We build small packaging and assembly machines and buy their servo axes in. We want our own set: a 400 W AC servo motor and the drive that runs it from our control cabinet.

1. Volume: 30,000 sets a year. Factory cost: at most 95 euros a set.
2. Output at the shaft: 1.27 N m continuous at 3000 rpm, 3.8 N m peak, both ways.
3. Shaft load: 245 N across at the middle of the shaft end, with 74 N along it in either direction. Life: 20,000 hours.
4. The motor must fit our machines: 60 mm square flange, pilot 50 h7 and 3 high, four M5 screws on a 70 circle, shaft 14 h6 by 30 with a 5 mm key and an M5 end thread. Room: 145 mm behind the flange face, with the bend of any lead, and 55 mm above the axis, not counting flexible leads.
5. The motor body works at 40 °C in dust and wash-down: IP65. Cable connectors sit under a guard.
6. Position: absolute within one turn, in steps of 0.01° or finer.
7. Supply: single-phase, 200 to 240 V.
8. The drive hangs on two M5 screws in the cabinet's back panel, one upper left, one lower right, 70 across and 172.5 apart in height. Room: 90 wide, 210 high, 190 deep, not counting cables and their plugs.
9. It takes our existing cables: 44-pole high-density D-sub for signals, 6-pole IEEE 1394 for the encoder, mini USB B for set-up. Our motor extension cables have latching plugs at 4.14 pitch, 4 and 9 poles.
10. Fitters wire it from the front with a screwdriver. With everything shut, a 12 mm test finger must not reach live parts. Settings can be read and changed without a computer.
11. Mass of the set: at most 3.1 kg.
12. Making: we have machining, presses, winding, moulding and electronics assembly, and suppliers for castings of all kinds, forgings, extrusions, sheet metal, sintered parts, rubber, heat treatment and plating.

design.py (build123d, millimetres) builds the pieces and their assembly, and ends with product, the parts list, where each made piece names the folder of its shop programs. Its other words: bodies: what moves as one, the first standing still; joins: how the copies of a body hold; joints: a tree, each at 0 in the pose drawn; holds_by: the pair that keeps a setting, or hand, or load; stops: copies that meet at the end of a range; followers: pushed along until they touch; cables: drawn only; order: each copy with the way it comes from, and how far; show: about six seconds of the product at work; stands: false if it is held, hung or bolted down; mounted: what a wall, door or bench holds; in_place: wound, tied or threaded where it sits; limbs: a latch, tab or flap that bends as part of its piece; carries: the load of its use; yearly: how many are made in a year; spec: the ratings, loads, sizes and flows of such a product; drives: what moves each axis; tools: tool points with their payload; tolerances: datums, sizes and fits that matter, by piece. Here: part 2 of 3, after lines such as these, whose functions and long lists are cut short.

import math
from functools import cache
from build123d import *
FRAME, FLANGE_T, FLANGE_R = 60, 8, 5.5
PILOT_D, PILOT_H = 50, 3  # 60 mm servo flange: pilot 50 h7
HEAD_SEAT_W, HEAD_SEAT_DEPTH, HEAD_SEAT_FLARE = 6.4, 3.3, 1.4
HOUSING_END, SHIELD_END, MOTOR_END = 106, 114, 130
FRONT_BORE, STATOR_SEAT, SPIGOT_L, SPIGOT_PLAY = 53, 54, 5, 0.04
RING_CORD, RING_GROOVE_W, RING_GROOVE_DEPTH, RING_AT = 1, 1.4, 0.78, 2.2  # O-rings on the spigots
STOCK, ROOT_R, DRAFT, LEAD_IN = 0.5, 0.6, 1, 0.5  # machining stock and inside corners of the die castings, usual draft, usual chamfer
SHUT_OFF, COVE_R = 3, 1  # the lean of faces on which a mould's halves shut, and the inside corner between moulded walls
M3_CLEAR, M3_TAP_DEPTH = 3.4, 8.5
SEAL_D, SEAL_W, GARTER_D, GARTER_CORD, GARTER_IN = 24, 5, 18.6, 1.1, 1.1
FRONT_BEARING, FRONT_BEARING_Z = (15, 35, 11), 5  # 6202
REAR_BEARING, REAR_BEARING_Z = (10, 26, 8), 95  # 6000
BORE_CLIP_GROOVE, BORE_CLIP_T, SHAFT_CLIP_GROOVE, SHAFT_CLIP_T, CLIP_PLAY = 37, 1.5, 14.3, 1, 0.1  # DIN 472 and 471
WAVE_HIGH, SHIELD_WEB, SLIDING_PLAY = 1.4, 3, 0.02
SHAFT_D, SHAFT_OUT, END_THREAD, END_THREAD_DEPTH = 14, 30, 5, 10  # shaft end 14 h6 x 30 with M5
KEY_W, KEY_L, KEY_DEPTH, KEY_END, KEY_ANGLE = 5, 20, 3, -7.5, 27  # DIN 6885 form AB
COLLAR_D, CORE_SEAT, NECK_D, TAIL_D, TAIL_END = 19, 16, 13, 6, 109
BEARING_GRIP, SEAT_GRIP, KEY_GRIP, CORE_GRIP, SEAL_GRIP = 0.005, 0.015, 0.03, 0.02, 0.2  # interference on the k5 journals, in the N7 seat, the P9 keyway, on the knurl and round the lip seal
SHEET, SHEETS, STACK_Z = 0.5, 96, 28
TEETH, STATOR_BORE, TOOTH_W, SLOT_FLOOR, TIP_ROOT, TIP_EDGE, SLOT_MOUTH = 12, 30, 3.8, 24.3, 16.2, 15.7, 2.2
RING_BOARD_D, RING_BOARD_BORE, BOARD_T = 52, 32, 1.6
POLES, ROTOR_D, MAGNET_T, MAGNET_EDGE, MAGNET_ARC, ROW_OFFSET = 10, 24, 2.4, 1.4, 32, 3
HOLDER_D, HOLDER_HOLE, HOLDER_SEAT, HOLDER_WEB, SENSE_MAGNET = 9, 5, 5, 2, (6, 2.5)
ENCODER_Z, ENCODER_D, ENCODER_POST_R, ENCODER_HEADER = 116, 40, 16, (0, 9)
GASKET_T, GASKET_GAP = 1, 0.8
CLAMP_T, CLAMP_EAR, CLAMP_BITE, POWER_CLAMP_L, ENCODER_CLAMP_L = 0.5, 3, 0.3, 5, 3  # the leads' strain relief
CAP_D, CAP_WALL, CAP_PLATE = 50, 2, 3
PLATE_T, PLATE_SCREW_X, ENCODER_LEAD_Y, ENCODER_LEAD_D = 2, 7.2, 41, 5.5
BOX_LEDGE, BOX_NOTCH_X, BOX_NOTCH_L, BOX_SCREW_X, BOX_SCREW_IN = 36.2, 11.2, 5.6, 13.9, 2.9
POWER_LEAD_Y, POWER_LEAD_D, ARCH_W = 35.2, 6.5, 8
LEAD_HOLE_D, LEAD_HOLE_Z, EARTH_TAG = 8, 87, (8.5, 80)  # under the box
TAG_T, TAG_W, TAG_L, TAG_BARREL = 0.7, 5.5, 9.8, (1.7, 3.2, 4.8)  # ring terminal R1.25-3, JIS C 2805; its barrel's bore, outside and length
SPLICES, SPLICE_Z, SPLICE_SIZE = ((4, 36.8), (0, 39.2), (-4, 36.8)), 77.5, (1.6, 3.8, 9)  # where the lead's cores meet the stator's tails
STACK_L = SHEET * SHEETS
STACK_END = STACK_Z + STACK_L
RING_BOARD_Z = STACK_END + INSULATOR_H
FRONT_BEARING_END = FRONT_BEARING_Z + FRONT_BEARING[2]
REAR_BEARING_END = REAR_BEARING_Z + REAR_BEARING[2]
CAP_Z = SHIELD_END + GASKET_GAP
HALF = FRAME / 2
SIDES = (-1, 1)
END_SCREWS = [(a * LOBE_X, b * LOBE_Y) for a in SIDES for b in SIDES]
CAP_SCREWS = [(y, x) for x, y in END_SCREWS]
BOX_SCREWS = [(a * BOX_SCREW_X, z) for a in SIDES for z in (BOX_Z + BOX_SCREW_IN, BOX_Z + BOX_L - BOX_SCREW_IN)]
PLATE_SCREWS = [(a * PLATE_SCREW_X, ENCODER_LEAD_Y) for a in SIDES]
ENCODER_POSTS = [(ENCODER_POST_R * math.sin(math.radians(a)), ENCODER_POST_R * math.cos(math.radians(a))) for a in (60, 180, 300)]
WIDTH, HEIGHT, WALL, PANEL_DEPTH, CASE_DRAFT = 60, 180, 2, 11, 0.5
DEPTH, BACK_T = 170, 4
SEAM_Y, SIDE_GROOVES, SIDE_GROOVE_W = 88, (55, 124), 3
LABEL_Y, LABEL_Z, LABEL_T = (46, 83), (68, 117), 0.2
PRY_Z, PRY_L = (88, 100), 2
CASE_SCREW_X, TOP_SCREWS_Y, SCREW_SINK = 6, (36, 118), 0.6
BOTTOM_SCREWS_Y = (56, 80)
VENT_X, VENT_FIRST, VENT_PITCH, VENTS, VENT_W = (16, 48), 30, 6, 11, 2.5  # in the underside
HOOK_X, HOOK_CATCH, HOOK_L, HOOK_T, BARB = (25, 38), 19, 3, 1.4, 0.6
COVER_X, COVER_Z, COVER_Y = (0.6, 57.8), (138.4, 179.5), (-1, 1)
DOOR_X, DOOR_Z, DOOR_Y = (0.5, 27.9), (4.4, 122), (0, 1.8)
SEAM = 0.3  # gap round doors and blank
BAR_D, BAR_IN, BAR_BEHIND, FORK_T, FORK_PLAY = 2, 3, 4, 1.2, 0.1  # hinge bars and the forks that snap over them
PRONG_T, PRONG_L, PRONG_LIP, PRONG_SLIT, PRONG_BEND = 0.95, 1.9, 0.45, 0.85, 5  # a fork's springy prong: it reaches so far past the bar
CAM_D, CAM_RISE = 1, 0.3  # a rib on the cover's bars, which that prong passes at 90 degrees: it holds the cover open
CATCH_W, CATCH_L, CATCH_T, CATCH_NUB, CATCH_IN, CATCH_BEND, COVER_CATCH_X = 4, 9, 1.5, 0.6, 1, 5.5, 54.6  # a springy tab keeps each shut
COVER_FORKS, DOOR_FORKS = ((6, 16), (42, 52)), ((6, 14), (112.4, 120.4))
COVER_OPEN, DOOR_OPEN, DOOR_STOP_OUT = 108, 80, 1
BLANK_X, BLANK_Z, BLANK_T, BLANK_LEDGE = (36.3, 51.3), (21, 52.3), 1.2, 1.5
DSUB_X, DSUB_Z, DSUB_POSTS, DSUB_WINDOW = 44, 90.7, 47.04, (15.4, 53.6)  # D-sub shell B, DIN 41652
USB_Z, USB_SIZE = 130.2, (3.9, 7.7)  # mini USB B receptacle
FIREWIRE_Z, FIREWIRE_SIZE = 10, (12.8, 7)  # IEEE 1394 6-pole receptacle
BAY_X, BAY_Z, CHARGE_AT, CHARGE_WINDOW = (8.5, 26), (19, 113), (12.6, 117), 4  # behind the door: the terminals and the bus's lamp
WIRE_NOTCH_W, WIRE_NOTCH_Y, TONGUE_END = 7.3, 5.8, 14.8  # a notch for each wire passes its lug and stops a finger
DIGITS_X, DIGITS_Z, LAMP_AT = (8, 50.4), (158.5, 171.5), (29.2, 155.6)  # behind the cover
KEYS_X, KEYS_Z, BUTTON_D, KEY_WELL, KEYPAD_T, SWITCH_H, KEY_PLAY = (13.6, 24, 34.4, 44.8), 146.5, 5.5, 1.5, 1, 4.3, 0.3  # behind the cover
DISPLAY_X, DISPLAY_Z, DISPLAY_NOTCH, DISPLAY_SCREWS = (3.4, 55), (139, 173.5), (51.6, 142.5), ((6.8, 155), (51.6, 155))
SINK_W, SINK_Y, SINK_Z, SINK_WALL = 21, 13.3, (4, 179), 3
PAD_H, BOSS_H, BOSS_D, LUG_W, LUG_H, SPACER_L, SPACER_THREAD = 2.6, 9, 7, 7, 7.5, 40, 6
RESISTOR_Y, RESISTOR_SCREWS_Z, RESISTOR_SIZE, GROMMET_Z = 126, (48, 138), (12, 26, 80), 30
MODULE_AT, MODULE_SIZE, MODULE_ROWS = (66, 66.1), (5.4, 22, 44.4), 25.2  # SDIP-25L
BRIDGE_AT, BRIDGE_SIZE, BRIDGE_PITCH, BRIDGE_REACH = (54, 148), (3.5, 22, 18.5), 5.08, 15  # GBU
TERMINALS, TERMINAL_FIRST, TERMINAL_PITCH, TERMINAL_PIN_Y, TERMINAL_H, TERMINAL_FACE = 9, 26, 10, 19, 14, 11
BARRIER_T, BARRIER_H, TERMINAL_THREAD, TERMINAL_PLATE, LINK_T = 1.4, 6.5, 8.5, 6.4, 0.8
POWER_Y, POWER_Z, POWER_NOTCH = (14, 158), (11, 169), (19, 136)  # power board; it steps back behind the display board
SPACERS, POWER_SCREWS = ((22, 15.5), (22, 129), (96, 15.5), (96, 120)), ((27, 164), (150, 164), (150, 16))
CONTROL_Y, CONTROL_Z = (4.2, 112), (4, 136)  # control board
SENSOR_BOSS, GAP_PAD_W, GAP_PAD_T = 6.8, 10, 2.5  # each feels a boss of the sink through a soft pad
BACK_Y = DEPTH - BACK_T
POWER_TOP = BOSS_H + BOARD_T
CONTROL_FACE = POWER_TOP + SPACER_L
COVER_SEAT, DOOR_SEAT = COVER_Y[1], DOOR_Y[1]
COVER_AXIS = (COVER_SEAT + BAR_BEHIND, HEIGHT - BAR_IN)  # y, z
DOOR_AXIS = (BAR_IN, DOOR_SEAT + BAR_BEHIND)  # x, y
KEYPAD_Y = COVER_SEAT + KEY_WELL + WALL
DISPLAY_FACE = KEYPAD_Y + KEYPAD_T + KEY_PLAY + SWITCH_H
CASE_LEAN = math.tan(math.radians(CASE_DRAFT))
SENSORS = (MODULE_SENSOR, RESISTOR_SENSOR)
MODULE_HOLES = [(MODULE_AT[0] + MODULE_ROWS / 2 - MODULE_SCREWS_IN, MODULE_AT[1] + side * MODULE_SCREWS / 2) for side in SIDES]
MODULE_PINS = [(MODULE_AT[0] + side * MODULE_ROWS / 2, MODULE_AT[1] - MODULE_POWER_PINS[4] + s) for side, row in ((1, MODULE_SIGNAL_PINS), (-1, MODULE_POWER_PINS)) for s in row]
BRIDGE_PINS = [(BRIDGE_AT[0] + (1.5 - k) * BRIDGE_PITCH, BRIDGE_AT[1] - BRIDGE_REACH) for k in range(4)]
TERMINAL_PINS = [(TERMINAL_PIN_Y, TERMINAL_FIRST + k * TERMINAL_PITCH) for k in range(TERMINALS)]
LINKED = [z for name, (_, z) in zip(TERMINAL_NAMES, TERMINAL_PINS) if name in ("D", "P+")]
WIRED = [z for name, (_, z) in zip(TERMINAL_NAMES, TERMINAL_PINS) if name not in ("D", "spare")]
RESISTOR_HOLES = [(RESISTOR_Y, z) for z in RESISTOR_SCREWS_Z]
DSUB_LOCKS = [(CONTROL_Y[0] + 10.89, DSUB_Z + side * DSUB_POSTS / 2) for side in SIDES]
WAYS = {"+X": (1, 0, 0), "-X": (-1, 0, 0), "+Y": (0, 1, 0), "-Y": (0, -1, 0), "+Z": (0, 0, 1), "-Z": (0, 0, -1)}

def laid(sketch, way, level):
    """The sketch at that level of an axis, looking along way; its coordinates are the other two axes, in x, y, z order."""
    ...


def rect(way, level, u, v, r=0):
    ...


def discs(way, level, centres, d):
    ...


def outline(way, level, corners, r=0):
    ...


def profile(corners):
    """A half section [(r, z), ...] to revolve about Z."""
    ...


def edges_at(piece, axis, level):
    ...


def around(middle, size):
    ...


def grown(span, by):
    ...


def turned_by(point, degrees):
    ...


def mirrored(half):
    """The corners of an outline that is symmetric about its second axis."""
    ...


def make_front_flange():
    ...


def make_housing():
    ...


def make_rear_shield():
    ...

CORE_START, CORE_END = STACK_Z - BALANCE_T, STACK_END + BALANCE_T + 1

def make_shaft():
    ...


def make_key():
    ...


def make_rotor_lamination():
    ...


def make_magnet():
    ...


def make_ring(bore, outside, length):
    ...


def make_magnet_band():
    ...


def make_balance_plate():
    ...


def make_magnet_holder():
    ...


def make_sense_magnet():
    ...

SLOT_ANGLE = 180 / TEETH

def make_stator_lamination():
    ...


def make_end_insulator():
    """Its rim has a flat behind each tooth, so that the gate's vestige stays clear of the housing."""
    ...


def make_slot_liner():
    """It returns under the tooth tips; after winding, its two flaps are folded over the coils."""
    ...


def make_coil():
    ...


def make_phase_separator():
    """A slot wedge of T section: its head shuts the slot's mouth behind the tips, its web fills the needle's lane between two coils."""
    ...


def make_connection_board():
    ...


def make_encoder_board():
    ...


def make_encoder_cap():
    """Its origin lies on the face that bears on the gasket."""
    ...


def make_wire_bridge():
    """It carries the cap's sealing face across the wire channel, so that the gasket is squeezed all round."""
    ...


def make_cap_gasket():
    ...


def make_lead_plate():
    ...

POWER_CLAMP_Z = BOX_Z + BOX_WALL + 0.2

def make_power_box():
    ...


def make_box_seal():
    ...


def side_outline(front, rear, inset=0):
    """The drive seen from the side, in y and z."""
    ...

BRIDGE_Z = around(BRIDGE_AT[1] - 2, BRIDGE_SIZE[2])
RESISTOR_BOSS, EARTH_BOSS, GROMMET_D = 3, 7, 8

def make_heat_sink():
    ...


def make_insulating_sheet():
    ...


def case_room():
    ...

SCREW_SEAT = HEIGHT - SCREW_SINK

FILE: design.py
def make_case():
    with BuildPart() as case:
        extrude(outline("+X", 0, side_outline(PANEL_DEPTH, BACK_Y - 0.1)), WIDTH, taper=CASE_DRAFT)
        fillet([e for e in case.edges().group_by(Axis.X)[-1] if e.bounding_box().size.Y > 1], 1)
        add(case_room(), mode=Mode.SUBTRACT)
        extrude(rect("-X", WIDTH, around(SEAM_Y, 1), (0, HEIGHT)), 0.4, mode=Mode.SUBTRACT)  # the seam, on the side and over the top
        extrude(outline("+Y", SEAM_Y - 0.5, [(0, HEIGHT - 0.4), (WIDTH, HEIGHT - 0.4 - WIDTH * CASE_LEAN), (WIDTH, HEIGHT), (0, HEIGHT)]), 1, mode=Mode.SUBTRACT)
        for z in SIDE_GROOVES:
            extrude(rect("-X", WIDTH, (SEAM_Y, DEPTH), around(z, SIDE_GROOVE_W)), 0.6, taper=30, mode=Mode.SUBTRACT)
        extrude(rect("-X", WIDTH, grown(LABEL_Y, 0.4), grown(LABEL_Z, 0.4), 1.4), LABEL_T, mode=Mode.SUBTRACT)
        extrude(rect("-X", WIDTH, (0, PANEL_DEPTH + PRY_L), PRY_Z), WALL, mode=Mode.SUBTRACT)
        for way, face in (("-Z", HEIGHT), ("+Z", 0)):  # a blade reaches the panel's hooks through these notches
            extrude(rect(way, face, HOOK_X, (0, PANEL_DEPTH + PRY_L)), WALL + 1, mode=Mode.SUBTRACT)
        for way, face, screws in (("-Z", HEIGHT, TOP_SCREWS_Y), ("+Z", 0, BOTTOM_SCREWS_Y)):
            centres = [(CASE_SCREW_X, y) for y in screws]
            extrude(discs(way, face, centres, 6.6), SCREW_SINK, mode=Mode.SUBTRACT)
            extrude(discs(way, face, centres, M3_CLEAR), WALL + 1, mode=Mode.SUBTRACT)
        for z in ((WALL - BARB - 0.2, 2 * WALL), (HEIGHT - 2 * WALL, HEIGHT - WALL + BARB + 0.2)):  # the panel's hooks catch in these grooves
            extrude(rect("+X", 0, (HOOK_CATCH - 0.05 - HOOK_X[0] * CASE_LEAN, HOOK_CATCH + HOOK_L + 0.8), z), HOOK_X[1] + 0.3, taper=CASE_DRAFT, mode=Mode.SUBTRACT)
        for k in range(VENTS):
            extrude(rect("+Z", 0, VENT_X, around(VENT_FIRST + k * VENT_PITCH, VENT_W), 1), WALL + 1, taper=DRAFT, mode=Mode.SUBTRACT)
    return case.part


def make_rating_label():
    with BuildPart() as label:
        extrude(rect("+Z", 0, LABEL_Y, LABEL_Z, 1), LABEL_T)
    return label.part


# ---------------------------------------------------------------- drive: front panel and doors
HOOK_BACK = WALL + HOOK_X[1] * CASE_LEAN + 0.1  # from the top or bottom face to a hook's back
FORK_HALF = BAR_D / 2 + FORK_T
FORK_ROOM = 3.2  # what a fork sweeps round its bar
DOOR_STOP = DOOR_AXIS[1] + (FORK_HALF - (BAR_IN + DOOR_STOP_OUT) * math.cos(math.radians(DOOR_OPEN))) / math.sin(math.radians(DOOR_OPEN))
USB_X = CONTROL_FACE - USB_SIZE[0] / 2
FIREWIRE_X = CONTROL_FACE - FIREWIRE_SIZE[0] / 2
BLANK_WINDOW = (grown(BLANK_X, -BLANK_LEDGE), grown(BLANK_Z, -BLANK_LEDGE))
BLANK_LEG_X, BLANK_CATCH = grown(BLANK_X, -3.5), 8
KEY_WELL_X, KEY_WELL_Z = grown((KEYS_X[0], KEYS_X[-1]), 4.5), around(KEYS_Z, 8.5)


# A catch and its keeper in the panel: x points to the door's free edge, y inward from its seat. It is ramped both ways: a nail opens it, but its own 0.07 N of weight does not.
DOOR_CATCH = Pos(DOOR_X[1] - CATCH_IN, DOOR_SEAT, sum(DOOR_Z) / 2)
COVER_CATCH = Pos(COVER_CATCH_X, COVER_SEAT, COVER_Z[0] + CATCH_IN) * Rot(0, 90, 0)
CATCH_TIP, KEEPER_END, KEEPER_W, KEEPER_WINDOW = CATCH_L + 1.2, CATCH_L - 0.6, CATCH_W + 1, (-2.4, 1.2)
CATCH = [(-CATCH_T, 0), (0, 0), (-0.1, CATCH_L - 0.75), (CATCH_NUB, CATCH_L), (-0.1, CATCH_TIP), (0.2 - CATCH_T, CATCH_TIP)]
KEEPER = [(KEEPER_WINDOW[1], 1), (KEEPER_WINDOW[1], KEEPER_END - 3.2), (0.1, KEEPER_END - 0.5), (0.1, KEEPER_END), (2.4, KEEPER_END), (2.6, 1)]


def firewire_outline(way, level, grow):
    """The socket's six-cornered mouth, pointed to the right."""
    (x0, x1), (z0, z1) = grown(around(FIREWIRE_X, FIREWIRE_SIZE[0]), grow), grown(around(FIREWIRE_Z, FIREWIRE_SIZE[1]), grow)
    return outline(way, level, [(x0, z0), (x1 - 2.8, z0), (x1, z0 + 2.4), (x1, z1 - 2.4), (x1 - 2.8, z1), (x0, z1)], 0.5)


@cache
def panel_room():
    """The hollow behind the front panel: it steps back where the front is recessed."""
    with BuildPart() as room:
        extrude(rect("-Y", PANEL_DEPTH, (WALL, WIDTH - WALL), (WALL, HEIGHT - WALL), 1.5 * COVE_R), PANEL_DEPTH - WALL, taper=DRAFT)
        for x, z, back in (((-1, WIDTH + 1), (COVER_Z[0] - WALL, HEIGHT), COVER_SEAT + WALL), ((-1, DOOR_X[1] + WALL), (0, DOOR_Z[1] + WALL), DOOR_SEAT + WALL),
                           (grown(KEY_WELL_X, WALL), grown(KEY_WELL_Z, WALL), KEYPAD_Y), (grown(BLANK_X, WALL), grown(BLANK_Z, WALL), BLANK_T + WALL)):
            extrude(rect("+Y", 1, x, z), back - 1, taper=DRAFT, mode=Mode.SUBTRACT)
        floors = [e for level in (WALL, COVER_SEAT + WALL, DOOR_SEAT + WALL) for e in edges_at(room, Axis.Y, level) if e.bounding_box().size.Y < 0.01]
        fillet([e for e in floors if min(e.center().X, WIDTH - e.center().X, e.center().Z, HEIGHT - e.center().Z) < WALL + COVE_R], COVE_R)  # where the face meets the side walls
    return room.part


def swing_relief(axis, u, v):
    """Rounds the panel's edge about a hinge bar, so that the door's back clears it."""
    with BuildSketch() as relief:
        with Locations((sum(u) / 2, sum(v) / 2)):
            Rectangle(u[1] - u[0], v[1] - v[0])
        with Locations(axis):
            Circle(BAR_BEHIND - SEAM, mode=Mode.SUBTRACT)
    return relief.sketch


def wire_notches():
    """The wires leave to the left, each straight from its terminal, between the teeth of a comb."""
    with BuildPart() as notches:
        for z in WIRED:
            extrude(rect("-Y", TONGUE_END, (-1, WALL + 1), around(z, WIRE_NOTCH_W)), TONGUE_END - WIRE_NOTCH_Y, taper=SHUT_OFF)
    return notches.part


def keeper_and_window():
    """Both narrow inward, as the steel that reaches through the window to the keeper's ramp does."""
    with BuildPart() as taper:
        extrude(rect("+Y", 0, (KEEPER_WINDOW[0], KEEPER_W), around(0, KEEPER_W)), KEEPER_END, taper=SHUT_OFF)
    with BuildPart() as keeper:
        extrude(outline("+Z", -KEEPER_W, KEEPER), 2 * KEEPER_W)
        add(taper.part, mode=Mode.INTERSECT)
    with BuildPart() as window:
        add(taper.part)
        split(bisect_by=Plane.YZ.offset(KEEPER_WINDOW[1]), keep=Keep.BOTTOM)
    return keeper.part, window.part


def make_front_panel():
    keeper, keeper_window = keeper_and_window()
    with BuildPart() as panel:
        extrude(rect("-Y", PANEL_DEPTH, (0, WIDTH), (0, HEIGHT), 1.2), PANEL_DEPTH, taper=DRAFT)
        fillet(panel.edges().group_by(Axis.Y)[0], 0.7)
        extrude(rect("+Y", 0, (-2, COVER_X[1] + SEAM), (COVER_Z[0] - SEAM, HEIGHT + 2)), COVER_SEAT, mode=Mode.SUBTRACT)
        extrude(rect("+Y", 0, (-2, DOOR_X[1] + SEAM), grown(DOOR_Z, SEAM)), DOOR_SEAT, mode=Mode.SUBTRACT)
        extrude(laid(swing_relief(COVER_AXIS, (0, COVER_AXIS[0]), (COVER_AXIS[1] - 0.5, HEIGHT + 1)), "+X", 0), COVER_X[1] + SEAM, mode=Mode.SUBTRACT)
        extrude(laid(swing_relief(DOOR_AXIS, (-1, DOOR_AXIS[0] + 0.5), (0, DOOR_AXIS[1])), "+Z", DOOR_Z[0] - SEAM), DOOR_Z[1] - DOOR_Z[0] + 2 * SEAM, mode=Mode.SUBTRACT)
        add(panel_room(), mode=Mode.SUBTRACT)
        for x in COVER_FORKS:  # a notch between two cheeks, and the bar across it
            extrude(rect("+Y", COVER_SEAT + 1, grown(x, 1.8), (COVER_AXIS[1] - 2.5, HEIGHT - 1.2)), BAR_BEHIND + 1, taper=DRAFT)
            extrude(rect("+Y", 0, grown(x, 0.3), (COVER_AXIS[1] - FORK_ROOM, HEIGHT + 1)), COVER_AXIS[0] + FORK_ROOM, taper=0.6, mode=Mode.SUBTRACT)
            extrude(discs("+X", x[0] - 1, [COVER_AXIS], BAR_D), x[1] - x[0] + 2)
            extrude(discs("+X", x[0] - 1, [(COVER_AXIS[0] - CAM_RISE - (BAR_D - CAM_D) / 2, COVER_AXIS[1])], CAM_D), x[1] - x[0] + 2)
        for z in DOOR_FORKS:
            extrude(rect("+Y", DOOR_SEAT + 1, (1.2, DOOR_AXIS[0] + 2.5), grown(z, 1.8)), BAR_BEHIND + 1, taper=DRAFT)
            extrude(rect("+Y", 0, (-1, DOOR_AXIS[0] + FORK_ROOM), grown(z, 0.3)), DOOR_AXIS[1] + FORK_ROOM, taper=0.6, mode=Mode.SUBTRACT)
            extrude(discs("+Z", z[0] - 1, [DOOR_AXIS], BAR_D), z[1] - z[0] + 2)
            stop = [(-DOOR_STOP_OUT, DOOR_STOP), (1, DOOR_STOP + 0.6), (1, PANEL_DEPTH), (-DOOR_STOP_OUT - 0.1, PANEL_DEPTH)]
            extrude(outline("+Z", z[0] - 0.5, stop), z[1] - z[0] + 1)  # meets the fork at its root, and stops the door short of the earth screws
        for face, inward in ((HEIGHT, -1), (0, 1)):  # snap hooks
            section = [(WALL - 0.5, WALL - 0.5), (PANEL_DEPTH, WALL - 0.5), (PANEL_DEPTH, HOOK_BACK), (HOOK_CATCH, HOOK_BACK), (HOOK_CATCH, HOOK_BACK - BARB - 0.1), (HOOK_CATCH + 0.6, HOOK_BACK - BARB - 0.1),
                       (HOOK_CATCH + HOOK_L, HOOK_BACK + 0.2), (HOOK_CATCH + HOOK_L, HOOK_BACK + HOOK_T - 0.25), (WALL - 0.5, HOOK_BACK + HOOK_T)]
            start = COVER_SEAT + WALL if inward < 0 else WALL
            extrude(outline("+X", HOOK_X[0], [(max(y, start - 0.5), face + inward * z) for y, z in section]), HOOK_X[1] - HOOK_X[0])
        for catch in (DOOR_CATCH, COVER_CATCH):
            add(catch * keeper_window, mode=Mode.SUBTRACT)
            add(catch * keeper)
        for edge, outward in zip(BLANK_WINDOW[1], SIDES):  # the blank's legs catch behind these ribs
            extrude(rect("+Y", BLANK_T + WALL, grown(BLANK_LEG_X, 0.5), (edge, edge + outward * 1.3)), BLANK_CATCH - BLANK_T - WALL, taper=DRAFT)
        for z in (around(40, 20), around(115, 20)):  # tongues behind the case's side wall
            extrude(rect("+Y", WALL - 0.5, (WIDTH - WALL - 1.5, WIDTH - WALL + 0.1), z), PANEL_DEPTH + 2, taper=DRAFT)
            fillet(panel.edges().sort_by_distance((WIDTH - WALL - 1.5, WALL, sum(z) / 2))[0], COVE_R)
        extrude(rect("+Y", PANEL_DEPTH, (0.1, WALL - 0.2), (WALL + 0.5, HEIGHT - WALL - 0.5)), TONGUE_END - PANEL_DEPTH, taper=DRAFT)  # and one that bears on the heat sink
        extrude(discs("+Y", COVER_SEAT + WALL, DISPLAY_SCREWS, 5), DISPLAY_FACE - COVER_SEAT - WALL, taper=DRAFT)
        extrude(discs("-Y", DISPLAY_FACE, DISPLAY_SCREWS, 1.9), DISPLAY_FACE - COVER_SEAT, taper=0.5, mode=Mode.SUBTRACT)
        extrude(rect("+Y", COVER_SEAT, KEY_WELL_X, KEY_WELL_Z, 2), KEY_WELL, taper=3, mode=Mode.SUBTRACT)
        extrude(rect("+Y", 0, grown(BLANK_X, SEAM), grown(BLANK_Z, SEAM), 0.6), BLANK_T, mode=Mode.SUBTRACT)
        windows = [rect("+Y", 0, around(DSUB_X, DSUB_WINDOW[0]), around(DSUB_Z, DSUB_WINDOW[1]), 0.5), rect("+Y", 0, *BLANK_WINDOW), rect("+Y", 0, BAY_X, BAY_Z, 1), rect("+Y", 0, DIGITS_X, DIGITS_Z, 0.5),
                   rect("+Y", 0, around(USB_X - 0.3, USB_SIZE[0] + 1.2), around(USB_Z, USB_SIZE[1] + 1), 0.8), firewire_outline("+Y", 0, 1.2), rect("+Y", 0, around(FIREWIRE_X, 19.4), around(FIREWIRE_Z, 4.7)),
                   discs("+Y", 0, [(x, KEYS_Z) for x in KEYS_X], BUTTON_D + 0.6), discs("+Y", 0, [LAMP_AT], 2), discs("+Y", 0, [CHARGE_AT], CHARGE_WINDOW)]
        for window in windows:
            extrude(window, KEYPAD_Y, mode=Mode.SUBTRACT)
        add(wire_notches(), mode=Mode.SUBTRACT)
    return panel.part


FORK_MOUTH, PRONG_ROOT = (BAR_D + FORK_PLAY) / 2, 0.2


def fork_section(seat, middle, stiff):
    """Depth y first, then across. The prong on the side stiff is solid and bears the load at the open stop; the other is springy, and its lip snaps over the bar."""
    bar, tip, floor = BAR_BEHIND, BAR_BEHIND + PRONG_L, BAR_BEHIND - BAR_D / 2 - CAM_RISE - 0.1
    back, slit = -FORK_MOUTH - PRONG_T, PRONG_SLIT - FORK_MOUTH
    solid = [(0, FORK_HALF), (tip, FORK_HALF - 0.1), (tip, FORK_MOUTH + 0.2), (tip - 0.6, FORK_MOUTH), (bar - 0.7, FORK_MOUTH - 0.02), (floor, 0.3), (floor, slit), (PRONG_ROOT, slit - 0.05)]
    springy = [(PRONG_ROOT, 0.05 - FORK_MOUTH), (bar + 0.5, -FORK_MOUTH), (bar + 1, PRONG_LIP - FORK_MOUTH), (tip, -FORK_MOUTH - 0.1), (tip, back + 0.1), (0, back)]
    with BuildSketch() as fork:
        Polygon(*[(seat + depth, middle + stiff * across) for depth, across in (*solid, *springy)], align=None)
    return fork.sketch


def make_display_cover():
    with BuildPart() as cover:
        extrude(rect("-Y", COVER_SEAT, COVER_X, COVER_Z, 1), COVER_Y[1] - COVER_Y[0], taper=2)
        fillet(cover.edges().group_by(Axis.Y)[0], 0.8)
        for x in COVER_FORKS:
            extrude(laid(fork_section(COVER_SEAT, COVER_AXIS[1], 1), "+X", x[0]), x[1] - x[0])
        extrude(COVER_CATCH * outline("+Z", -CATCH_W / 2, CATCH), CATCH_W)
    return cover.part


def make_terminal_door():
    with BuildPart() as door:
        extrude(rect("-Y", DOOR_SEAT, DOOR_X, DOOR_Z, 0.6), DOOR_Y[1] - DOOR_Y[0], taper=2)
        chamfer(door.edges().group_by(Axis.Y)[0], 0.3)
        extrude(rect("+Y", 0, (DOOR_X[1] - 0.8, DOOR_X[1] + 1), around(sum(DOOR_Z) / 2, 11)), DOOR_SEAT, mode=Mode.SUBTRACT)  # nail notch
        for z in DOOR_FORKS:
            extrude(laid(Rot(0, 0, 90) * fork_section(DOOR_SEAT, -DOOR_AXIS[0], 1), "+Z", z[0]), z[1] - z[0])
        extrude(DOOR_CATCH * outline("+Z", -CATCH_W / 2, CATCH), CATCH_W)
    return door.part


def make_slot_blank():
    with BuildPart() as blank:
        extrude(rect("-Y", BLANK_T, BLANK_X, BLANK_Z, 0.4), BLANK_T, taper=2)
        for edge, inward in zip(BLANK_WINDOW[1], (1, -1)):  # snap legs, ramped so that a blade pries them out
            leg = [(BLANK_T, 0.1), (BLANK_CATCH - 0.1, 0.1), (BLANK_CATCH + 0.4, -0.5), (BLANK_CATCH + 0.7, -0.5), (BLANK_CATCH + 2.2, 0.1), (BLANK_CATCH + 2.2, 1.2), (BLANK_T, 1.3)]
            extrude(outline("+X", BLANK_LEG_X[0], [(y, edge + inward * z) for y, z in leg]), BLANK_LEG_X[1] - BLANK_LEG_X[0])
    return blank.part


def make_keypad():
    span, keys = grown((KEYS_X[0], KEYS_X[-1]), 4.5), [(x, KEYS_Z) for x in KEYS_X]
    with BuildPart() as keypad:
        extrude(discs("-Y", KEYPAD_Y, keys, BUTTON_D), KEYPAD_Y - COVER_SEAT - 0.4, taper=2)
        fillet(keypad.edges().group_by(Axis.Y)[0], 0.8)
        extrude(rect("+Y", KEYPAD_Y, span, around(KEYS_Z, 11), 1), KEYPAD_T)
        for side in SIDES:  # rails that the board presses on
            extrude(rect("+Y", KEYPAD_Y + KEYPAD_T, grown(span, -1), around(KEYS_Z + side * 4.7, 1.6)), KEY_PLAY + SWITCH_H + 0.3, taper=2)
    return keypad.part


# ---------------------------------------------------------------- drive: bare boards, x and y as their parts' side shows them
def make_power_board():
    with BuildPart() as board:
        extrude(rect("+Z", 0, POWER_Y, POWER_Z, 2), BOARD_T)
        extrude(rect("+Z", 0, (0, POWER_NOTCH[0]), (POWER_NOTCH[1], HEIGHT), 2), BOARD_T, mode=Mode.SUBTRACT)
        for centres, d in ((SPACERS + POWER_SCREWS, 3.2), ([*MODULE_HOLES, BRIDGE_AT], 6.5), (TERMINAL_PINS, 1.8), (BRIDGE_PINS, 1.5), (MODULE_PINS[:16], 1.1), (MODULE_PINS[16:], 1.5)):
            extrude(discs("+Z", 0, centres, d), BOARD_T, mode=Mode.SUBTRACT)
    return board.part


def make_control_board():
    with BuildPart() as board:
        extrude(rect("+Z", 0, [-y for y in CONTROL_Y], CONTROL_Z, 1), BOARD_T)
        extrude(discs("+Z", 0, [(-y, z) for y, z in (*SPACERS, *DSUB_LOCKS)], 3.2), BOARD_T, mode=Mode.SUBTRACT)
    return board.part


def make_display_board():
    with BuildPart() as board:
        extrude(rect("+Z", 0, DISPLAY_X, DISPLAY_Z, 1), BOARD_T)
        extrude(discs("+Z", 0, DISPLAY_SCREWS, 2.4), BOARD_T, mode=Mode.SUBTRACT)
        extrude(rect("+Z", 0, (DISPLAY_NOTCH[0], WIDTH), (COVER_Z[0] - 5, DISPLAY_NOTCH[1]), 1), BOARD_T, mode=Mode.SUBTRACT)  # clears the cover's catch
    return board.part


# ---------------------------------------------------------------- bought parts
def make_socket_screw(length):
    """ISO 4762 M3"""
    with BuildPart() as screw:
        revolve(profile([(0, -length), (1.15, -length), (1.5, 0.36 - length), (1.5, 0), (2.75, 0), (2.75, 2.7), (2.5, 3), (0, 3)]), Axis.Z)
        with BuildSketch(Plane.XY.offset(3)):
            RegularPolygon(1.25, 6, major_radius=False)
        extrude(amount=-1.65, mode=Mode.SUBTRACT)
    return screw.part


PAN_HEADS = {2.2: (4.2, 1.83), 2.5: (5, 2.1), 3: (5.6, 2.4), 4: (8, 3.1)}


def make_pan_screw(d, length, point=0.3):
    """ISO 7045, or a tapping screw if it has a long point."""
    across, high = PAN_HEADS[d]
    with BuildPart() as screw:
        revolve(profile([(0, -length), (max(d / 2 - point, 0.2), -length), (d / 2, point - length), (d / 2, 0), (across / 2, 0), (across / 2, high), (0, high)]), Axis.Z)
        fillet(screw.edges().filter_by(GeomType.CIRCLE).sort_by(Axis.Z)[-1], 0.55 * high)
        for turn in (0, 90):
            extrude(Rot(0, 0, turn) * outline("+Y", -0.11 * d, mirrored([(0.15 * d, 0.4 * high), (0.55 * d, high)])), 0.22 * d, mode=Mode.SUBTRACT)
    return screw.part


def make_bearing_ring(sizes, inner):
    bore, outside, width = sizes
    split = bore + 0.32 * (outside - bore)
    race = around(width / 2, width / 4)
    with BuildPart() as ring:
        if inner:
            add(make_ring(bore, split, width))
            chamfer(ring.edges().filter_by(GeomType.CIRCLE).group_by(SortBy.RADIUS)[0], 0.3)
            revolve(rect("-Y", 0, (bore / 2, split / 2 + 0.4), race), Axis.Z)
        else:
            add(make_ring(split + 0.2, outside, width))
            chamfer(ring.edges().filter_by(GeomType.CIRCLE).group_by(SortBy.RADIUS)[-1], 0.3)
            revolve(rect("-Y", 0, (bore / 2, split / 2 + 0.42), grown(race, 0.01)), Axis.Z, mode=Mode.SUBTRACT)
    return ring.part


def make_shaft_seal():
    """The open side, with the garter spring, is on z = 0."""
    r, R, w, lip = FRONT_BEARING[0] / 2, (SEAL_D + SEAL_GRIP) / 2, SEAL_W, GARTER_D / 2
    with BuildPart() as seal:
        revolve(profile([(R - 1.5, 0), (R - 0.2, 0), (R, 0.3), (R, w - 0.4), (R - 0.3, w), (r + 1.1, w), (r + 1, w - 1.4), (r, 1.4), (r + 0.7, 0.2), (lip, 0.2),
                         (lip, w - 1.3), (R - 1.5, w - 1.3)]), Axis.Z)
        add(make_garter_spring(), mode=Mode.SUBTRACT)
    return seal.part


def make_garter_spring():
    with BuildPart() as spring:
        with Locations((0, 0, GARTER_IN)):
            Torus(GARTER_D / 2, GARTER_CORD / 2)
    return spring.part


def make_o_ring(bore):
    with BuildPart() as ring:
        Torus((bore + RING_CORD) / 2, RING_CORD / 2)
    return ring.part


def make_bore_circlip():
    r = BORE_CLIP_GROOVE / 2
    with BuildPart() as clip:
        with BuildSketch():
            Circle(r)
            with Locations((0, -0.7)):
                Circle(r - 2.7, mode=Mode.SUBTRACT)
            with Locations((-5.9, -14.6), (5.9, -14.6)):
                Circle(2.6)
                Circle(1.25, mode=Mode.SUBTRACT)
            Rectangle(6.8, 2 * r, align=(Align.CENTER, Align.MAX), mode=Mode.SUBTRACT)
        extrude(amount=BORE_CLIP_T)
    return clip.part


def make_shaft_circlip():
    r = SHAFT_CLIP_GROOVE / 2
    with BuildPart() as clip:
        with BuildSketch():
            with Locations((0, 0.44)):
                Circle(r + 1.76)
            with Locations((-3.3, -8.2), (3.3, -8.2)):
                Circle(1.8)
                Circle(0.85, mode=Mode.SUBTRACT)
            Circle(r, mode=Mode.SUBTRACT)
            Rectangle(3.3, 2 * r, align=(Align.CENTER, Align.MAX), mode=Mode.SUBTRACT)
        extrude(amount=SHAFT_CLIP_T)
    return clip.part


def make_wave_washer():
    t = 0.3
    wave = (WAVE_HIGH - t) / 2
    edges = [Edge.make_spline([(*turned_by((d / 2, 0), a), wave + wave * math.cos(math.radians(3 * a))) for a in range(0, 360, 10)], periodic=True) for d in (21.4, 25.6)]
    with BuildPart() as washer:
        extrude(Face.make_surface_from_curves(*edges), amount=t, dir=(0, 0, 1))
    return washer.part


def make_earth_tag():
    bore, outside, length = TAG_BARREL
    with BuildPart() as tag:
        with BuildSketch():
            Circle(TAG_W / 2)
            Rectangle(TAG_L, bore, align=(Align.MIN, Align.CENTER))
            Circle(1.6, mode=Mode.SUBTRACT)
        extrude(amount=TAG_T)
        extrude(discs("-X", TAG_L, [(0, outside / 2)], outside), length)
        extrude(discs("-X", TAG_L, [(0, outside / 2)], bore), length, mode=Mode.SUBTRACT)
    return tag.part


def make_spring_washer(bore, outside, thick):
    """As it lies when it is pressed flat."""
    with BuildPart() as washer:
        add(make_ring(bore, outside, thick))
        extrude(rect("+Z", 0, (0, outside), around(0, 0.4)), thick, mode=Mode.SUBTRACT)
    return washer.part


def make_lead_clamp(lead, length):
    """Crimped into the jacket; its ear, which points to -y, bears behind the wall when the lead is pulled."""
    r = (lead - CLAMP_BITE) / 2
    with BuildPart() as clamp:
        with BuildSketch():
            Circle(r + CLAMP_T)
            Rectangle(CLAMP_EAR, r + CLAMP_EAR, align=(Align.CENTER, Align.MAX))
            Circle(r, mode=Mode.SUBTRACT)
            Rectangle(CLAMP_EAR - 2 * CLAMP_T, r + CLAMP_EAR - CLAMP_T, align=(Align.CENTER, Align.MAX), mode=Mode.SUBTRACT)
        extrude(amount=length)
    return clamp.part


PLUG_PITCH, PLUG_L = 4.14, 24


def make_lead_plug(rows):
    """A latching plug of rows x rows poles."""
    side = rows * PLUG_PITCH + 1.5
    with BuildPart() as plug:
        extrude(rect("+Z", 0, around(0, side), around(0, side), 0.8), PLUG_L - 10)
        with BuildSketch(Plane.XY.offset(PLUG_L - 10)):
            with GridLocations(PLUG_PITCH, PLUG_PITCH, rows, rows):
                RectangleRounded(3.5, 3.5, 0.8)
                Circle(1.1, mode=Mode.SUBTRACT)
        extrude(amount=10)
        extrude(outline("+X", -1.7, [(side / 2, 6), (side / 2 + 2.8, 2), (side / 2 + 2.8, 20), (side / 2 + 0.8, 18), (side / 2 + 1.6, 17), (side / 2 + 1.6, 9), (side / 2, 9)]), 3.4)
    return plug.part


def make_spacer():
    flats, undercut = 5.5, 0.75
    with BuildPart() as spacer:
        extrude(discs("+Z", 0, [(0, 0)], 1.18 * flats), SPACER_L)
        chamfer(spacer.edges().filter_by(GeomType.CIRCLE), 0.08 * flats)
        with BuildSketch():
            RegularPolygon(flats / 2, 6, major_radius=False, rotation=30)
        extrude(amount=SPACER_L, mode=Mode.INTERSECT)
        extrude(discs("-Z", SPACER_L, [(0, 0)], 3), SPACER_THREAD, mode=Mode.SUBTRACT)
        extrude(discs("-Z", 0, [(0, 0)], 2.35), undercut)
        extrude(discs("-Z", -undercut, [(0, 0)], 3), SPACER_THREAD - undercut)
        chamfer(spacer.edges().group_by(Axis.Z)[0], 0.3)
    return spacer.part


def make_power_module():
    thick, wide, long = MODULE_SIZE
    with BuildPart() as module:
        extrude(rect("+X", PAD_H, around(MODULE_AT[0], wide), around(MODULE_AT[1], long), 1), thick)
        for (y, z), outward in zip(MODULE_HOLES, SIDES):  # the seats are open to the ends
            extrude(rect("+X", PAD_H, around(y, M3_CLEAR), (z - outward * M3_CLEAR / 2, z + outward * 10), M3_CLEAR / 2 - 0.01), thick, mode=Mode.SUBTRACT)
        for y, z in MODULE_PINS:
            inward = math.copysign(1, MODULE_AT[0] - y)
            lead = [(PAD_H + 3, y + inward * 2), (PAD_H + 3, y - inward * 0.25), (POWER_TOP + 1, y - inward * 0.25), (POWER_TOP + 1, y + inward * 0.25), (PAD_H + 3.5, y + inward * 0.25), (PAD_H + 3.5, y + inward * 2)]
            width = 0.8 if inward < 0 else 1.2
            extrude(outline("+Z", z - width / 2, lead), width)
    return module.part

def make_bridge():
    thick, wide, _ = BRIDGE_SIZE
    with BuildPart() as bridge:
        extrude(rect("+X", PAD_H, around(BRIDGE_AT[0], wide), BRIDGE_Z, 1), thick)
        extrude(discs("+X", PAD_H, [BRIDGE_AT], 3.4), thick, mode=Mode.SUBTRACT)
        for y, z in BRIDGE_PINS:
            extrude(outline("+Y", y - 0.6, [(PAD_H + 2, z + 5), (PAD_H + 2, z - 0.25), (POWER_TOP + 1, z - 0.25), (POWER_TOP + 1, z + 0.25), (PAD_H + 2.5, z + 0.25), (PAD_H + 2.5, z + 5)]), 1.2)
    return bridge.part


RESISTOR_EAR, RESISTOR_LEAD_D, RESISTOR_POTTED = 1.5, 1.6, 12
RESISTOR_END = (sum(RESISTOR_SCREWS_Z) - RESISTOR_SIZE[2]) / 2
RESISTOR_LEADS = [(-SINK_WALL - RESISTOR_SIZE[0] / 2, RESISTOR_Y + 5 * side) for side in SIDES]


def resistor_section():
    thick, wide, _ = RESISTOR_SIZE
    return rect("+Z", RESISTOR_END, grown((-SINK_WALL - thick, -SINK_WALL), -RESISTOR_EAR), around(RESISTOR_Y, wide - 2 * RESISTOR_EAR), 1)


def make_braking_resistor():
    thick, wide, long = RESISTOR_SIZE
    with BuildPart() as resistor:
        extrude(rect("-X", -SINK_WALL, around(RESISTOR_Y, wide), grown(RESISTOR_SCREWS_Z, 5), 2), RESISTOR_EAR)
        extrude(rect("-X", -SINK_WALL, around(RESISTOR_Y, wide), around(sum(RESISTOR_SCREWS_Z) / 2, long)), thick)
        for k in range(-2, 3):
            extrude(rect("+X", -SINK_WALL - thick, around(RESISTOR_Y + 4 * k, 1.5), RESISTOR_SCREWS_Z), 1, mode=Mode.SUBTRACT)
        extrude(discs("-X", -SINK_WALL, RESISTOR_HOLES, M3_CLEAR), RESISTOR_EAR, mode=Mode.SUBTRACT)
        extrude(resistor_section(), long, mode=Mode.SUBTRACT)
    return resistor.part


def make_resistor_core():
    """The winding and the ends of its insulated leads are potted in cement."""
    with BuildPart() as core:
        extrude(resistor_section(), RESISTOR_SIZE[2])
        extrude(discs("+Z", RESISTOR_END, RESISTOR_LEADS, RESISTOR_LEAD_D), RESISTOR_POTTED, mode=Mode.SUBTRACT)
    return core.part


def make_grommet():
    r = GROMMET_D / 2
    with BuildPart() as grommet:
        revolve(profile([(2.5, -1.5), (r + 1.5, -1.5), (r + 1.5, 0), (r, 0), (r, SINK_WALL), (r + 1.5, SINK_WALL), (r + 1.5, SINK_WALL + 1.5), (2.5, SINK_WALL + 1.5)]), Axis.Z)
    return grommet.part


TERMINAL_X = POWER_TOP + TERMINAL_H / 2


def make_terminal_strip():
    span, x = grown((TERMINAL_PINS[0][1], TERMINAL_PINS[-1][1]), TERMINAL_PITCH / 2 + 0.6), (POWER_TOP, POWER_TOP + TERMINAL_H)
    with BuildPart() as strip:
        extrude(rect("+Y", TERMINAL_FACE - BARRIER_H, x, span), TERMINAL_PIN_Y + 9.5 - TERMINAL_FACE)
        for _, z in TERMINAL_PINS:  # a bay between two barriers, open to the left
            extrude(rect("-Y", TERMINAL_FACE, (x[0], x[1] - 1.2), around(z, TERMINAL_PITCH - BARRIER_T)), BARRIER_H, mode=Mode.SUBTRACT)
        extrude(discs("+Y", TERMINAL_FACE, [(TERMINAL_X, z) for _, z in TERMINAL_PINS], 3), TERMINAL_THREAD, mode=Mode.SUBTRACT)
        extrude(discs("-X", POWER_TOP, TERMINAL_PINS, 1.5), BOARD_T + 2)
    return strip.part


def make_terminal_link():
    """It arches over the barrier between D and P+, and stays inside the strip's width."""
    middle, top, leg, reach = sum(LINKED) / 2, TERMINAL_FACE - BARRIER_H - 0.1, BARRIER_T / 2 + 0.1, (TERMINAL_PITCH + TERMINAL_PLATE) / 2
    under = mirrored([(reach, TERMINAL_FACE), (leg, TERMINAL_FACE), (leg, top)])
    over = mirrored([(reach, TERMINAL_FACE - LINK_T), (leg + LINK_T, TERMINAL_FACE - LINK_T), (leg + LINK_T, top - LINK_T)])
    with BuildPart() as link:
        extrude(outline("+X", TERMINAL_X - TERMINAL_PLATE / 2, [(y, middle + z) for z, y in (*under, *reversed(over))]), TERMINAL_PLATE)
        extrude(discs("-Y", TERMINAL_FACE, [(TERMINAL_X, z) for z in LINKED], M3_CLEAR), LINK_T, mode=Mode.SUBTRACT)
    return link.part


def make_terminal_plate():
    with BuildPart() as plate:
        extrude(rect("+Z", 0, around(0, TERMINAL_PLATE), around(0, TERMINAL_PLATE), 0.5), LINK_T)
        extrude(discs("+Z", 0, [(0, 0)], 3.1), LINK_T, mode=Mode.SUBTRACT)
    return plate.part


def make_gap_pad():
    with BuildPart() as pad:
        extrude(rect("+Z", 0, around(0, GAP_PAD_W), around(0, GAP_PAD_W)), GAP_PAD_T)
    return pad.part


def dsub_outline(level, grow):
    """The D of a shell B socket, its long side to the left."""
    half = [(DSUB_X - 3.95 - grow, 19.5 + grow), (DSUB_X + 3.95 + grow, 18.1 + grow)]
    return outline("-Y", level, [*[(x, DSUB_Z + z) for x, z in half], *[(x, DSUB_Z - z) for x, z in reversed(half)]], 2.4 + grow)


DSUB_FLANGE, DSUB_NOSE = CONTROL_Y[0] - 0.8, 5.8
DSUB_POST_AT = [(DSUB_X, z) for _, z in DSUB_LOCKS]


def make_dsub_shell():
    with BuildPart() as shell:
        extrude(rect("+Y", DSUB_FLANGE, around(DSUB_X, 12.55), around(DSUB_Z, 53.04), 1), 0.8)
        extrude(dsub_outline(DSUB_FLANGE, 0), DSUB_NOSE)
        fillet(shell.edges().group_by(Axis.Y)[0], 0.3)
        extrude(dsub_outline(CONTROL_Y[0], -0.6), DSUB_NOSE + 1, mode=Mode.SUBTRACT)
        with BuildSketch(Plane.XZ.offset(-DSUB_FLANGE)):  # jack posts, 4-40 UNC
            with Locations(*DSUB_POST_AT):
                RegularPolygon(2.4, 6, major_radius=False, rotation=30)
                Circle(1.4, mode=Mode.SUBTRACT)
        extrude(amount=4.8)
    return shell.part


def make_dsub_insert():
    contacts = [(DSUB_X + (row - 1) * 1.98, DSUB_Z + (k - (count - 1) / 2) * 2.29 + shift) for row, (count, shift) in enumerate(((15, 0.57), (15, -0.57), (14, -0.57))) for k in range(count)]
    with BuildPart() as insert:
        extrude(rect("+Y", CONTROL_Y[0], (DSUB_X - 6.25, CONTROL_FACE), around(DSUB_Z, 53)), 4)
        extrude(rect("+Y", CONTROL_Y[0], (DSUB_X - 4, CONTROL_FACE), around(DSUB_Z, 40)), 15)
        extrude(rect("+Y", CONTROL_Y[0], (CONTROL_FACE - 2.5, CONTROL_FACE), around(DSUB_Z, 53)), 15)
        extrude(dsub_outline(CONTROL_Y[0], -0.6), DSUB_NOSE + 0.8)
        extrude(discs("+Y", DSUB_FLANGE - DSUB_NOSE, contacts, 1.1), 4, mode=Mode.SUBTRACT)
        extrude(discs("+X", CONTROL_FACE, DSUB_LOCKS, 3), BOARD_T + 1)
    return insert.part


SOCKET_FRONT, USB_L, FIREWIRE_L = 0.6, 9.2, 15


def usb_outline(level, grow):
    (x0, x1), half = grown(around(USB_X, USB_SIZE[0]), grow), USB_SIZE[1] / 2 + grow
    side = [(x0, half), (x0 + 1.6, half), (x0 + 2.3, half - 0.5), (x1, half - 0.5)]
    return outline("+Y", level, [*[(x, USB_Z + z) for x, z in side], *[(x, USB_Z - z) for x, z in reversed(side)]])


def make_usb_shell():
    with BuildPart() as shell:
        extrude(usb_outline(SOCKET_FRONT, 0), USB_L)
        extrude(usb_outline(SOCKET_FRONT, -0.4), USB_L, mode=Mode.SUBTRACT)
    return shell.part


def make_usb_insert():
    with BuildPart() as insert:
        extrude(usb_outline(SOCKET_FRONT + 6, -0.4), USB_L - 6)
        extrude(rect("+Y", SOCKET_FRONT + 0.8, around(USB_X - 0.4, 1.2), around(USB_Z, 5)), 6)
    return insert.part


def make_firewire_shell():
    with BuildPart() as shell:
        extrude(firewire_outline("+Y", SOCKET_FRONT, 0), FIREWIRE_L)
        extrude(firewire_outline("+Y", SOCKET_FRONT, -0.5), FIREWIRE_L, mode=Mode.SUBTRACT)
    return shell.part


def make_firewire_insert():
    with BuildPart() as insert:
        extrude(firewire_outline("+Y", SOCKET_FRONT + 8, -0.5), FIREWIRE_L - 8)
        extrude(rect("+Y", SOCKET_FRONT + 1, around(FIREWIRE_X - 0.4, 7), around(FIREWIRE_Z, 1.7), 0.3), 8)
    return insert.part


SWITCH_W, SWITCH_BODY_H, SWITCH_BUTTON = 6, 3.5, 3.5


def make_key_switch():
    side = SWITCH_W / 2
    leg = [(side - 0.3, 1), (side - 0.3, 1.3), (side + 0.7, 1.3), (side + 0.7, 0.3), (side + 1.5, 0.3), (side + 1.5, 0), (side + 0.4, 0), (side + 0.4, 1)]
    with BuildPart() as switch:
        extrude(rect("+Z", 0, around(0, SWITCH_W), around(0, SWITCH_W)), SWITCH_BODY_H - 0.4)
        extrude(rect("-Z", SWITCH_BODY_H, around(0, SWITCH_W - 0.3), around(0, SWITCH_W - 0.3)), 0.4)  # the steel cover
        extrude(discs("+Z", SWITCH_BODY_H, [(a * 0.38 * SWITCH_W, b * 0.38 * SWITCH_W) for a in SIDES for b in SIDES], 0.14 * SWITCH_W), 0.2)  # the pegs that rivet it on
        extrude(discs("+Z", SWITCH_BODY_H - 1.3, [(0, 0)], SWITCH_BUTTON + 0.2), 2, mode=Mode.SUBTRACT)
        for a in SIDES:
            for b in SIDES:
                extrude(outline("+Y", b * 2.25 - 0.35, [(a * x, z) for x, z in leg]), 0.7)
    return switch.part


def make_key_button():
    with BuildPart() as button:
        extrude(discs("-Z", SWITCH_H, [(0, 0)], SWITCH_BUTTON), SWITCH_H - SWITCH_BODY_H + 0.8)
        chamfer(button.faces().sort_by(Axis.Z)[-1].edges(), 0.15)
    return button.part


# ---------------------------------------------------------------- places
DRIVE = Pos(0, 0, 2)
MOTOR_AT, MOTOR_YAW, MOTOR_PITCH, MOTOR_ROLL = (8, -337, 139), -6, 2.5, 2.5
MOTOR = Pos(MOTOR_AT) * Rot(0, 0, MOTOR_YAW) * Rot(MOTOR_PITCH, 0, 0) * Rot(0, MOTOR_ROLL, 0) * Rot(90, 180, 0).inverse()
ROTOR = MOTOR * Rot(0, 0, KEY_ANGLE)
POWER_PLUG_AT, ENCODER_PLUG_AT = (44, -17, 125), (46, 3, 135)
WASHER_T, TAG_WASHER, EARTH_WASHER = 0.8, (3.1, 5.6, 1), (4.1, 7.6, 0.9)  # the last two are spring washers


def facing(way, level, at=(0, 0)):
    """A place at that level of an axis, its z along way; at: the other two coordinates."""
    origin = list(at)
    origin.insert("XYZ".index(way[1]), level)
    return Location(Plane(origin, z_dir=WAYS[way]))


def along(z, turn=0):
    return Pos(0, 0, z) * Rot(0, 0, turn)


def point(frame, *at):
    return [round(v, 3) for v in (frame * Pos(*at)).position]


def heading(frame, *way):
    return [round(v, 6) for v in (frame * Pos(*way)).position - frame.position]


if __name__ == "__main__":
    stator_sheet, rotor_sheet, magnet, coil = make_stator_lamination(), make_rotor_lamination(), make_magnet(), make_coil()
    insulator, liner, separator, balance_plate = make_end_insulator(), make_slot_liner(), make_phase_separator(), make_balance_plate()
    end_screw, short_screw, spacer, key_switch, key_button = make_socket_screw(12), make_pan_screw(3, 6), make_spacer(), make_key_switch(), make_key_button()
    terminal_plate, terminal_screw = make_terminal_plate(), make_pan_screw(3, 8)
    terminal_seats = [facing("-Y", TERMINAL_FACE - LINK_T * (z in LINKED), (TERMINAL_X, z)) for _, z in TERMINAL_PINS]
    slots = [SLOT_ANGLE + 2 * SLOT_ANGLE * k for k in range(TEETH)]
    assembly = Compound(children=[
        MOTOR * make_housing(),  # Housing-1
        MOTOR * make_front_flange(),  # Front flange-1
        MOTOR * make_rear_shield(),  # Rear shield-1
        *[MOTOR * facing("-Z", HEAD_SEAT_DEPTH, at) * end_screw for at in END_SCREWS],  # End screw
        *[MOTOR * facing("+Z", SHIELD_END - HEAD_SEAT_DEPTH, at) * end_screw for at in END_SCREWS],  # End screw
        MOTOR * along(FLANGE_T + RING_AT) * make_o_ring(FRONT_BORE - 2 * RING_CORD),  # Front O-ring-1
        MOTOR * along(HOUSING_END - RING_AT) * make_o_ring(STATOR_SEAT - 2 * RING_CORD),  # Rear O-ring-1
        MOTOR * along(-PILOT_H) * make_shaft_seal(),  # Shaft seal-1
        MOTOR * along(-PILOT_H) * make_garter_spring(),  # Garter spring-1
        MOTOR * along(FRONT_BEARING_Z) * make_bearing_ring(FRONT_BEARING, False),  # Front bearing outer ring-1
        MOTOR * along(FRONT_BEARING_Z) * make_bearing_ring(FRONT_BEARING, True),  # Front bearing inner ring-1
        MOTOR * along(REAR_BEARING_Z) * make_bearing_ring(REAR_BEARING, False),  # Rear bearing outer ring-1
        MOTOR * along(REAR_BEARING_Z) * make_bearing_ring(REAR_BEARING, True),  # Rear bearing inner ring-1
        MOTOR * along(FRONT_BEARING_END) * make_bore_circlip(),  # Bore circlip-1
        ROTOR * along(FRONT_BEARING_Z - SHAFT_CLIP_T) * make_shaft_circlip(),  # Shaft circlip-1
        MOTOR * along(REAR_BEARING_END) * make_wave_washer(),  # Wave washer-1
        ROTOR * make_shaft(),  # Shaft-1
        ROTOR * Pos(0, SHAFT_D / 2 - KEY_DEPTH, KEY_END) * make_key(),  # Key-1
        *[ROTOR * along(STACK_Z + k * SHEET, ROW_OFFSET * (2 * k // SHEETS)) * rotor_sheet for k in range(SHEETS)],  # Rotor lamination
        *[ROTOR * along(STACK_Z + row * STACK_L / 2, ROW_OFFSET * row + 360 / POLES * k) * magnet for row in (0, 1) for k in range(POLES)],  # Magnet
        ROTOR * along(STACK_Z) * make_magnet_band(),  # Magnet band-1
        *[ROTOR * along(z) * balance_plate for z in (CORE_START, STACK_END)],  # Balance plate
        ROTOR * along(TAIL_END - HOLDER_SEAT) * make_magnet_holder(),  # Magnet holder-1
        ROTOR * along(TAIL_END + HOLDER_WEB) * make_sense_magnet(),  # Encoder magnet-1
        *[MOTOR * along(STACK_Z + k * SHEET) * stator_sheet for k in range(SHEETS)],  # Stator lamination
        *[MOTOR * place * insulator for place in (along(STACK_Z) * Rot(180, 0, 0), along(STACK_END))],  # End insulator
        *[MOTOR * along(STACK_Z, angle) * liner for angle in slots],  # Slot liner
        *[MOTOR * along(STACK_Z, angle - SLOT_ANGLE) * coil for angle in slots],  # Coil
        *[MOTOR * along(STACK_Z, angle) * separator for angle in slots],  # Phase separator
        MOTOR * along(RING_BOARD_Z) * make_connection_board(),  # Connection board-1
        MOTOR * along(ENCODER_Z + BOARD_T) * Rot(0, 180, 0) * make_encoder_board(),  # Encoder board-1
        *[MOTOR * facing("+Z", ENCODER_Z + BOARD_T, at) * make_pan_screw(2.5, 6) for at in ENCODER_POSTS],  # Encoder screw
        MOTOR * along(SHIELD_END - (GASKET_T - GASKET_GAP) / 2) * make_cap_gasket(),  # Cap gasket-1
        MOTOR * along(CAP_Z) * make_encoder_cap(),  # Encoder cap-1
        MOTOR * along(CAP_Z) * make_wire_bridge(),  # Wire bridge-1
        *[MOTOR * facing("+Z", CAP_Z + CAP_PLATE, at) * make_pan_screw(3, 10) for at in CAP_SCREWS],  # Cap screw
        MOTOR * along(SHIELD_END) * make_lead_plate(),  # Lead plate-1
        *[MOTOR * facing("-Z", SHIELD_END - PLATE_T, at) * make_pan_screw(2.2, 9.5, 1.76) for at in PLATE_SCREWS],  # Plate screw
        MOTOR * make_box_seal(),  # Box seal-1
        MOTOR * make_power_box(),  # Power box-1
        *[MOTOR * facing("+Y", BOX_LEDGE, at) * make_pan_screw(2.5, 10) for at in BOX_SCREWS],  # Box screw
        MOTOR * Pos(EARTH_TAG[0], HALF, EARTH_TAG[1]) * Rot(-90, 0, 180) * make_earth_tag(),  # Earth tag-1
        MOTOR * facing("+Y", HALF + TAG_T, EARTH_TAG) * make_spring_washer(*TAG_WASHER),  # Earth tag washer-1
        MOTOR * facing("+Y", HALF + TAG_T + TAG_WASHER[2], EARTH_TAG) * short_screw,  # Earth tag screw-1
        MOTOR * Pos(0, POWER_LEAD_Y, POWER_CLAMP_Z) * Rot(0, 0, 180) * make_lead_clamp(POWER_LEAD_D, POWER_CLAMP_L),  # Power lead clamp-1
        *[MOTOR * Pos(*at, SPLICE_Z) * make_ring(*SPLICE_SIZE) for at in SPLICES],  # Splice
        MOTOR * Pos(0, ENCODER_LEAD_Y, CAP_Z + (GASKET_T - GASKET_GAP) / 2) * make_lead_clamp(ENCODER_LEAD_D, ENCODER_CLAMP_L),  # Encoder lead clamp-1
        MOTOR * Pos(POWER_PLUG_AT) * Rot(0, 0, -90) * make_lead_plug(2),  # Power plug-1
        MOTOR * Pos(ENCODER_PLUG_AT) * Rot(0, 0, -90) * make_lead_plug(3),  # Encoder plug-1
        DRIVE * make_heat_sink(),  # Heat sink-1
        DRIVE * Location(Plane.YZ) * make_insulating_sheet(),  # Insulating sheet-1
        DRIVE * make_braking_resistor(),  # Braking resistor-1
        DRIVE * make_resistor_core(),  # Braking resistor core-1
        *[DRIVE * facing("-X", -SINK_WALL - RESISTOR_EAR, at) * short_screw for at in RESISTOR_HOLES],  # Resistor screw
        DRIVE * facing("+X", -SINK_WALL, (RESISTOR_Y, GROMMET_Z)) * make_grommet(),  # Grommet-1
        *[DRIVE * facing("+X", SENSOR_BOSS, at) * make_gap_pad() for at in SENSORS],  # Gap pad
        DRIVE * make_power_module(),  # Power module-1
        *[DRIVE * facing("+X", PAD_H + MODULE_SIZE[0], at) * make_pan_screw(3, 10) for at in MODULE_HOLES],  # Module screw
        DRIVE * make_bridge(),  # Bridge rectifier-1
        DRIVE * facing("+X", PAD_H + BRIDGE_SIZE[0], BRIDGE_AT) * make_pan_screw(3, 8),  # Bridge screw-1
        DRIVE * Location(Plane.YZ.offset(BOSS_H)) * make_power_board(),  # Power board-1
        DRIVE * make_terminal_strip(),  # Terminal strip-1
        DRIVE * make_terminal_link(),  # Terminal link-1
        *[DRIVE * seat * terminal_plate for seat in terminal_seats],  # Terminal plate
        *[DRIVE * seat * along(LINK_T) * terminal_screw for seat in terminal_seats],  # Terminal screw
        *[DRIVE * facing("+X", POWER_TOP, at) * short_screw for at in POWER_SCREWS],  # Board screw
        *[DRIVE * facing("+X", POWER_TOP, at) * spacer for at in SPACERS],  # Spacer
        DRIVE * Location(Plane((CONTROL_FACE + BOARD_T, 0, 0), x_dir=WAYS["-Y"], z_dir=WAYS["-X"])) * make_control_board(),  # Control board-1
        *[DRIVE * facing("+X", CONTROL_FACE + BOARD_T, at) * short_screw for at in SPACERS],  # Board screw
        DRIVE * make_dsub_shell(),  # Signal socket shell-1
        DRIVE * make_dsub_insert(),  # Signal socket insert-1
        DRIVE * make_usb_shell(),  # USB socket shell-1
        DRIVE * make_usb_insert(),  # USB socket insert-1
        DRIVE * make_firewire_shell(),  # Encoder socket shell-1
        DRIVE * make_firewire_insert(),  # Encoder socket insert-1
        DRIVE * make_case(),  # Case-1
        *[DRIVE * facing("+Z", SCREW_SEAT, (CASE_SCREW_X, y)) * make_pan_screw(3, 8) for y in TOP_SCREWS_Y],  # Case screw
        *[DRIVE * facing("-Z", SCREW_SINK, (CASE_SCREW_X, y)) * make_pan_screw(3, 8) for y in BOTTOM_SCREWS_Y],  # Case screw
        DRIVE * Location(Plane.YZ.offset(WIDTH - LABEL_T)) * make_rating_label(),  # Rating label-1
        DRIVE * make_front_panel(),  # Front panel-1
        DRIVE * make_keypad(),  # Keypad-1
        DRIVE * Location(Plane.XZ.offset(-DISPLAY_FACE - BOARD_T)) * make_display_board(),  # Display board-1
        *[DRIVE * Location(Plane.XZ.offset(-DISPLAY_FACE)) * Pos(x, KEYS_Z) * key_switch for x in KEYS_X],  # Key switch
        *[DRIVE * Location(Plane.XZ.offset(-DISPLAY_FACE)) * Pos(x, KEYS_Z) * key_button for x in KEYS_X],  # Key switch button
        *[DRIVE * facing("+Y", DISPLAY_FACE + BOARD_T, at) * make_pan_screw(2.2, 9.5, 1.76) for at in DISPLAY_SCREWS],  # Display screw
        DRIVE * make_slot_blank(),  # Slot blank-1
